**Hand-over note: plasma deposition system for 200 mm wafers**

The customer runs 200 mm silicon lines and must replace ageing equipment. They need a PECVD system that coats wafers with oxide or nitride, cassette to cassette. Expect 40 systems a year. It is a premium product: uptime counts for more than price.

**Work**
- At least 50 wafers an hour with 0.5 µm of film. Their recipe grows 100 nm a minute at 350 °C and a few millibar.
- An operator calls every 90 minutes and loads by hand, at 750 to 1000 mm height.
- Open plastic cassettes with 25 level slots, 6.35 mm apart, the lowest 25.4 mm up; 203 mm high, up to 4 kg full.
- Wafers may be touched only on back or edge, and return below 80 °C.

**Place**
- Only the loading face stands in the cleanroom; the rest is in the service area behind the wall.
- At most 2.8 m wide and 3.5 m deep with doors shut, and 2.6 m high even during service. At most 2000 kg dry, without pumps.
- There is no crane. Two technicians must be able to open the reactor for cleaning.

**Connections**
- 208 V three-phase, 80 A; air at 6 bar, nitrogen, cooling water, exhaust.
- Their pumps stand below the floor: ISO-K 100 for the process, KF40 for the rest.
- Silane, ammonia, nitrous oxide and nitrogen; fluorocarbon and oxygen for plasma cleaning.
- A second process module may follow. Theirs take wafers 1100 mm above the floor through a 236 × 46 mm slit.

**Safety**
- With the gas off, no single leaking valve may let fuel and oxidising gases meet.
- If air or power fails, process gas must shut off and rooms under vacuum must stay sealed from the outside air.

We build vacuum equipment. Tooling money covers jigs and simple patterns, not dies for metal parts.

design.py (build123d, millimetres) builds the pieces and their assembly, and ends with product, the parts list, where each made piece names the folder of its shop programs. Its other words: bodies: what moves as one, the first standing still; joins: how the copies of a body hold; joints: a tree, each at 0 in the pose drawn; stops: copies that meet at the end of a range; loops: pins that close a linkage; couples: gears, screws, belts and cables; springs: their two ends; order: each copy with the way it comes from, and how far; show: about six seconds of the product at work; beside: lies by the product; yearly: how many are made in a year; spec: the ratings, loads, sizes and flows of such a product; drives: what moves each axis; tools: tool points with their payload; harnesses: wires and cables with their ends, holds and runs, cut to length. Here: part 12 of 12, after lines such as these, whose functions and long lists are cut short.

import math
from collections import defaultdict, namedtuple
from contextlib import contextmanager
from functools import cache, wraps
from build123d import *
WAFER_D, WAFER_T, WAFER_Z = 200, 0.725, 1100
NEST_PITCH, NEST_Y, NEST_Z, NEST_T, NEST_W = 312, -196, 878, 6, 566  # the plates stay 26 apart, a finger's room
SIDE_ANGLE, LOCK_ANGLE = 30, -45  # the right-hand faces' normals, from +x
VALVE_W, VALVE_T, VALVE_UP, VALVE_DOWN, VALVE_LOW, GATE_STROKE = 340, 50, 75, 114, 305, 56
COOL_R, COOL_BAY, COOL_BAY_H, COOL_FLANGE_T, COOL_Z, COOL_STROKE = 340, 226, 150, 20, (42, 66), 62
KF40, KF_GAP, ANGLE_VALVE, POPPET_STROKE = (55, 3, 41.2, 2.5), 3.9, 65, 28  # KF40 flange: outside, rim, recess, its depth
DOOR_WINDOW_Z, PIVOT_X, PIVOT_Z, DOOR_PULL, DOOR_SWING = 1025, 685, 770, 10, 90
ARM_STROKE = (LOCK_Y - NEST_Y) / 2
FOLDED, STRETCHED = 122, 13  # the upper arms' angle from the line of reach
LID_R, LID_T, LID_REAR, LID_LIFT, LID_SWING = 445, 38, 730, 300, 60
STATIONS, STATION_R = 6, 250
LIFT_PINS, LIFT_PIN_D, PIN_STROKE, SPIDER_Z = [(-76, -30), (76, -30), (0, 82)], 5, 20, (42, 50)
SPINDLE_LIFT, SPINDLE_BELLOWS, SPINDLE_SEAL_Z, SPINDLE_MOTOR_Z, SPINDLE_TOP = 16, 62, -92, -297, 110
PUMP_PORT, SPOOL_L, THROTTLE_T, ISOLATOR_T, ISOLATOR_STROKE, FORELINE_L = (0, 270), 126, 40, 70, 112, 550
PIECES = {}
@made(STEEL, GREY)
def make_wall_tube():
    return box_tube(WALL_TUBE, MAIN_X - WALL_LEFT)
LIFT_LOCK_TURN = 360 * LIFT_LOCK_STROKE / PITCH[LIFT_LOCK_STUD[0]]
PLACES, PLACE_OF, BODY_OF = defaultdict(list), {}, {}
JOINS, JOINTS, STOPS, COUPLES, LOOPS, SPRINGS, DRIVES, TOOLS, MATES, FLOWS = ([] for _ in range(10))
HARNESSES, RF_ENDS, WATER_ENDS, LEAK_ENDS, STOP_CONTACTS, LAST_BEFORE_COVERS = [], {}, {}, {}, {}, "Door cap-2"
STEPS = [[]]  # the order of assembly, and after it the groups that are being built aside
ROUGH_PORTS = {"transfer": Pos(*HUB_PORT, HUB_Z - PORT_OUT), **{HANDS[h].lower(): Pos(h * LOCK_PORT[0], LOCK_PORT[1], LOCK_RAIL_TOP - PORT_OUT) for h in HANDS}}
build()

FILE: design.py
product = {
    "name": "PECVD cluster tool for 200 mm wafers",
    "yearly": 40,
    "pieces": PIECES,
    "bodies": {body: [copy for copy in BODY_OF if BODY_OF[copy] == body] for body in dict.fromkeys(BODY_OF.values())},
    "joins": JOINS,  # a crimp is a fitting's ferrule, swaged onto the tube by its nut, which can be undone
    "joints": JOINTS, "stops": STOPS, "loops": LOOPS, "couples": COUPLES, "springs": SPRINGS, "drives": DRIVES, "tools": TOOLS,
    "harnesses": HARNESSES,
    "order": STEPS[0],
    "beside": ["Socket strip-1"],
    "show": [
        {"move": {"left door pull": DOOR_PULL, "right door pull": DOOR_PULL, "reactor gate": GATE_STROKE, "isolation gate": ISOLATOR_STROKE}, "seconds": 0.3},
        {"move": {"left door": DOOR_SWING, "right door": DOOR_SWING, "right shuttle": NEST_PITCH, "left elevator": 50, "robot turn": 0, "robot reach": FOLDED - STRETCHED}, "seconds": 1.1},
        {"move": {"left arm": ARM_STROKE, "left tongue": ARM_STROKE, "right arm": ARM_STROKE, "right tongue": ARM_STROKE, "robot turn": 0, "robot reach": 0}, "seconds": 1.1},
        {"move": {"left arm": 0, "left tongue": 0, "right arm": 0, "right tongue": 0, "spindle lift": SPINDLE_LIFT, "reactor gate": 0, "throttle": 45}, "seconds": 1.1},
        {"move": {"left door": 0, "right door": 0, "left shuttle": NEST_PITCH, "spindle": 360 / STATIONS, "robot turn": 135, "left swivel": -LOCK_ANGLE, "left elevator": 200}, "seconds": 1.1},
        {"move": {"left door pull": 0, "right door pull": 0, "spindle lift": 0, "throttle": 0, **{room + " roughing": POPPET_STROKE for room in ROUGH_PORTS}}, "seconds": 0.3},
        {"move": {"left gate": GATE_STROKE, "isolation gate": 0, "cooling pins": COOL_STROKE, "lift pins": PIN_STROKE}, "seconds": 0.3},
        {"move": {"lid lift": LID_LIFT}, "seconds": 1},
        {"move": {"lift lock": LIFT_LOCK_TURN}, "seconds": 0.3}],
    "spec": {"grams": 1500000,
             "mates": MATES, "flows": FLOWS, "wafer": WAFER_D, "mbar": 0.02, "range_c": [300, 400], "volts": 208, "watts": 22000, "meets": ["SiH4", "NH3", "N2O", "fluorine plasma"],
             "hot": {ring + " element-1": 430 for ring in ("Inner", "Middle", "Outer")},  # their sheaths, with the block at 400
             "vacuum": ["Reactor body-1", "Reactor lid-1", "Transfer chamber-1", "Transfer lid-1", "Right lock body-1", "Left lock body-1"]},
}
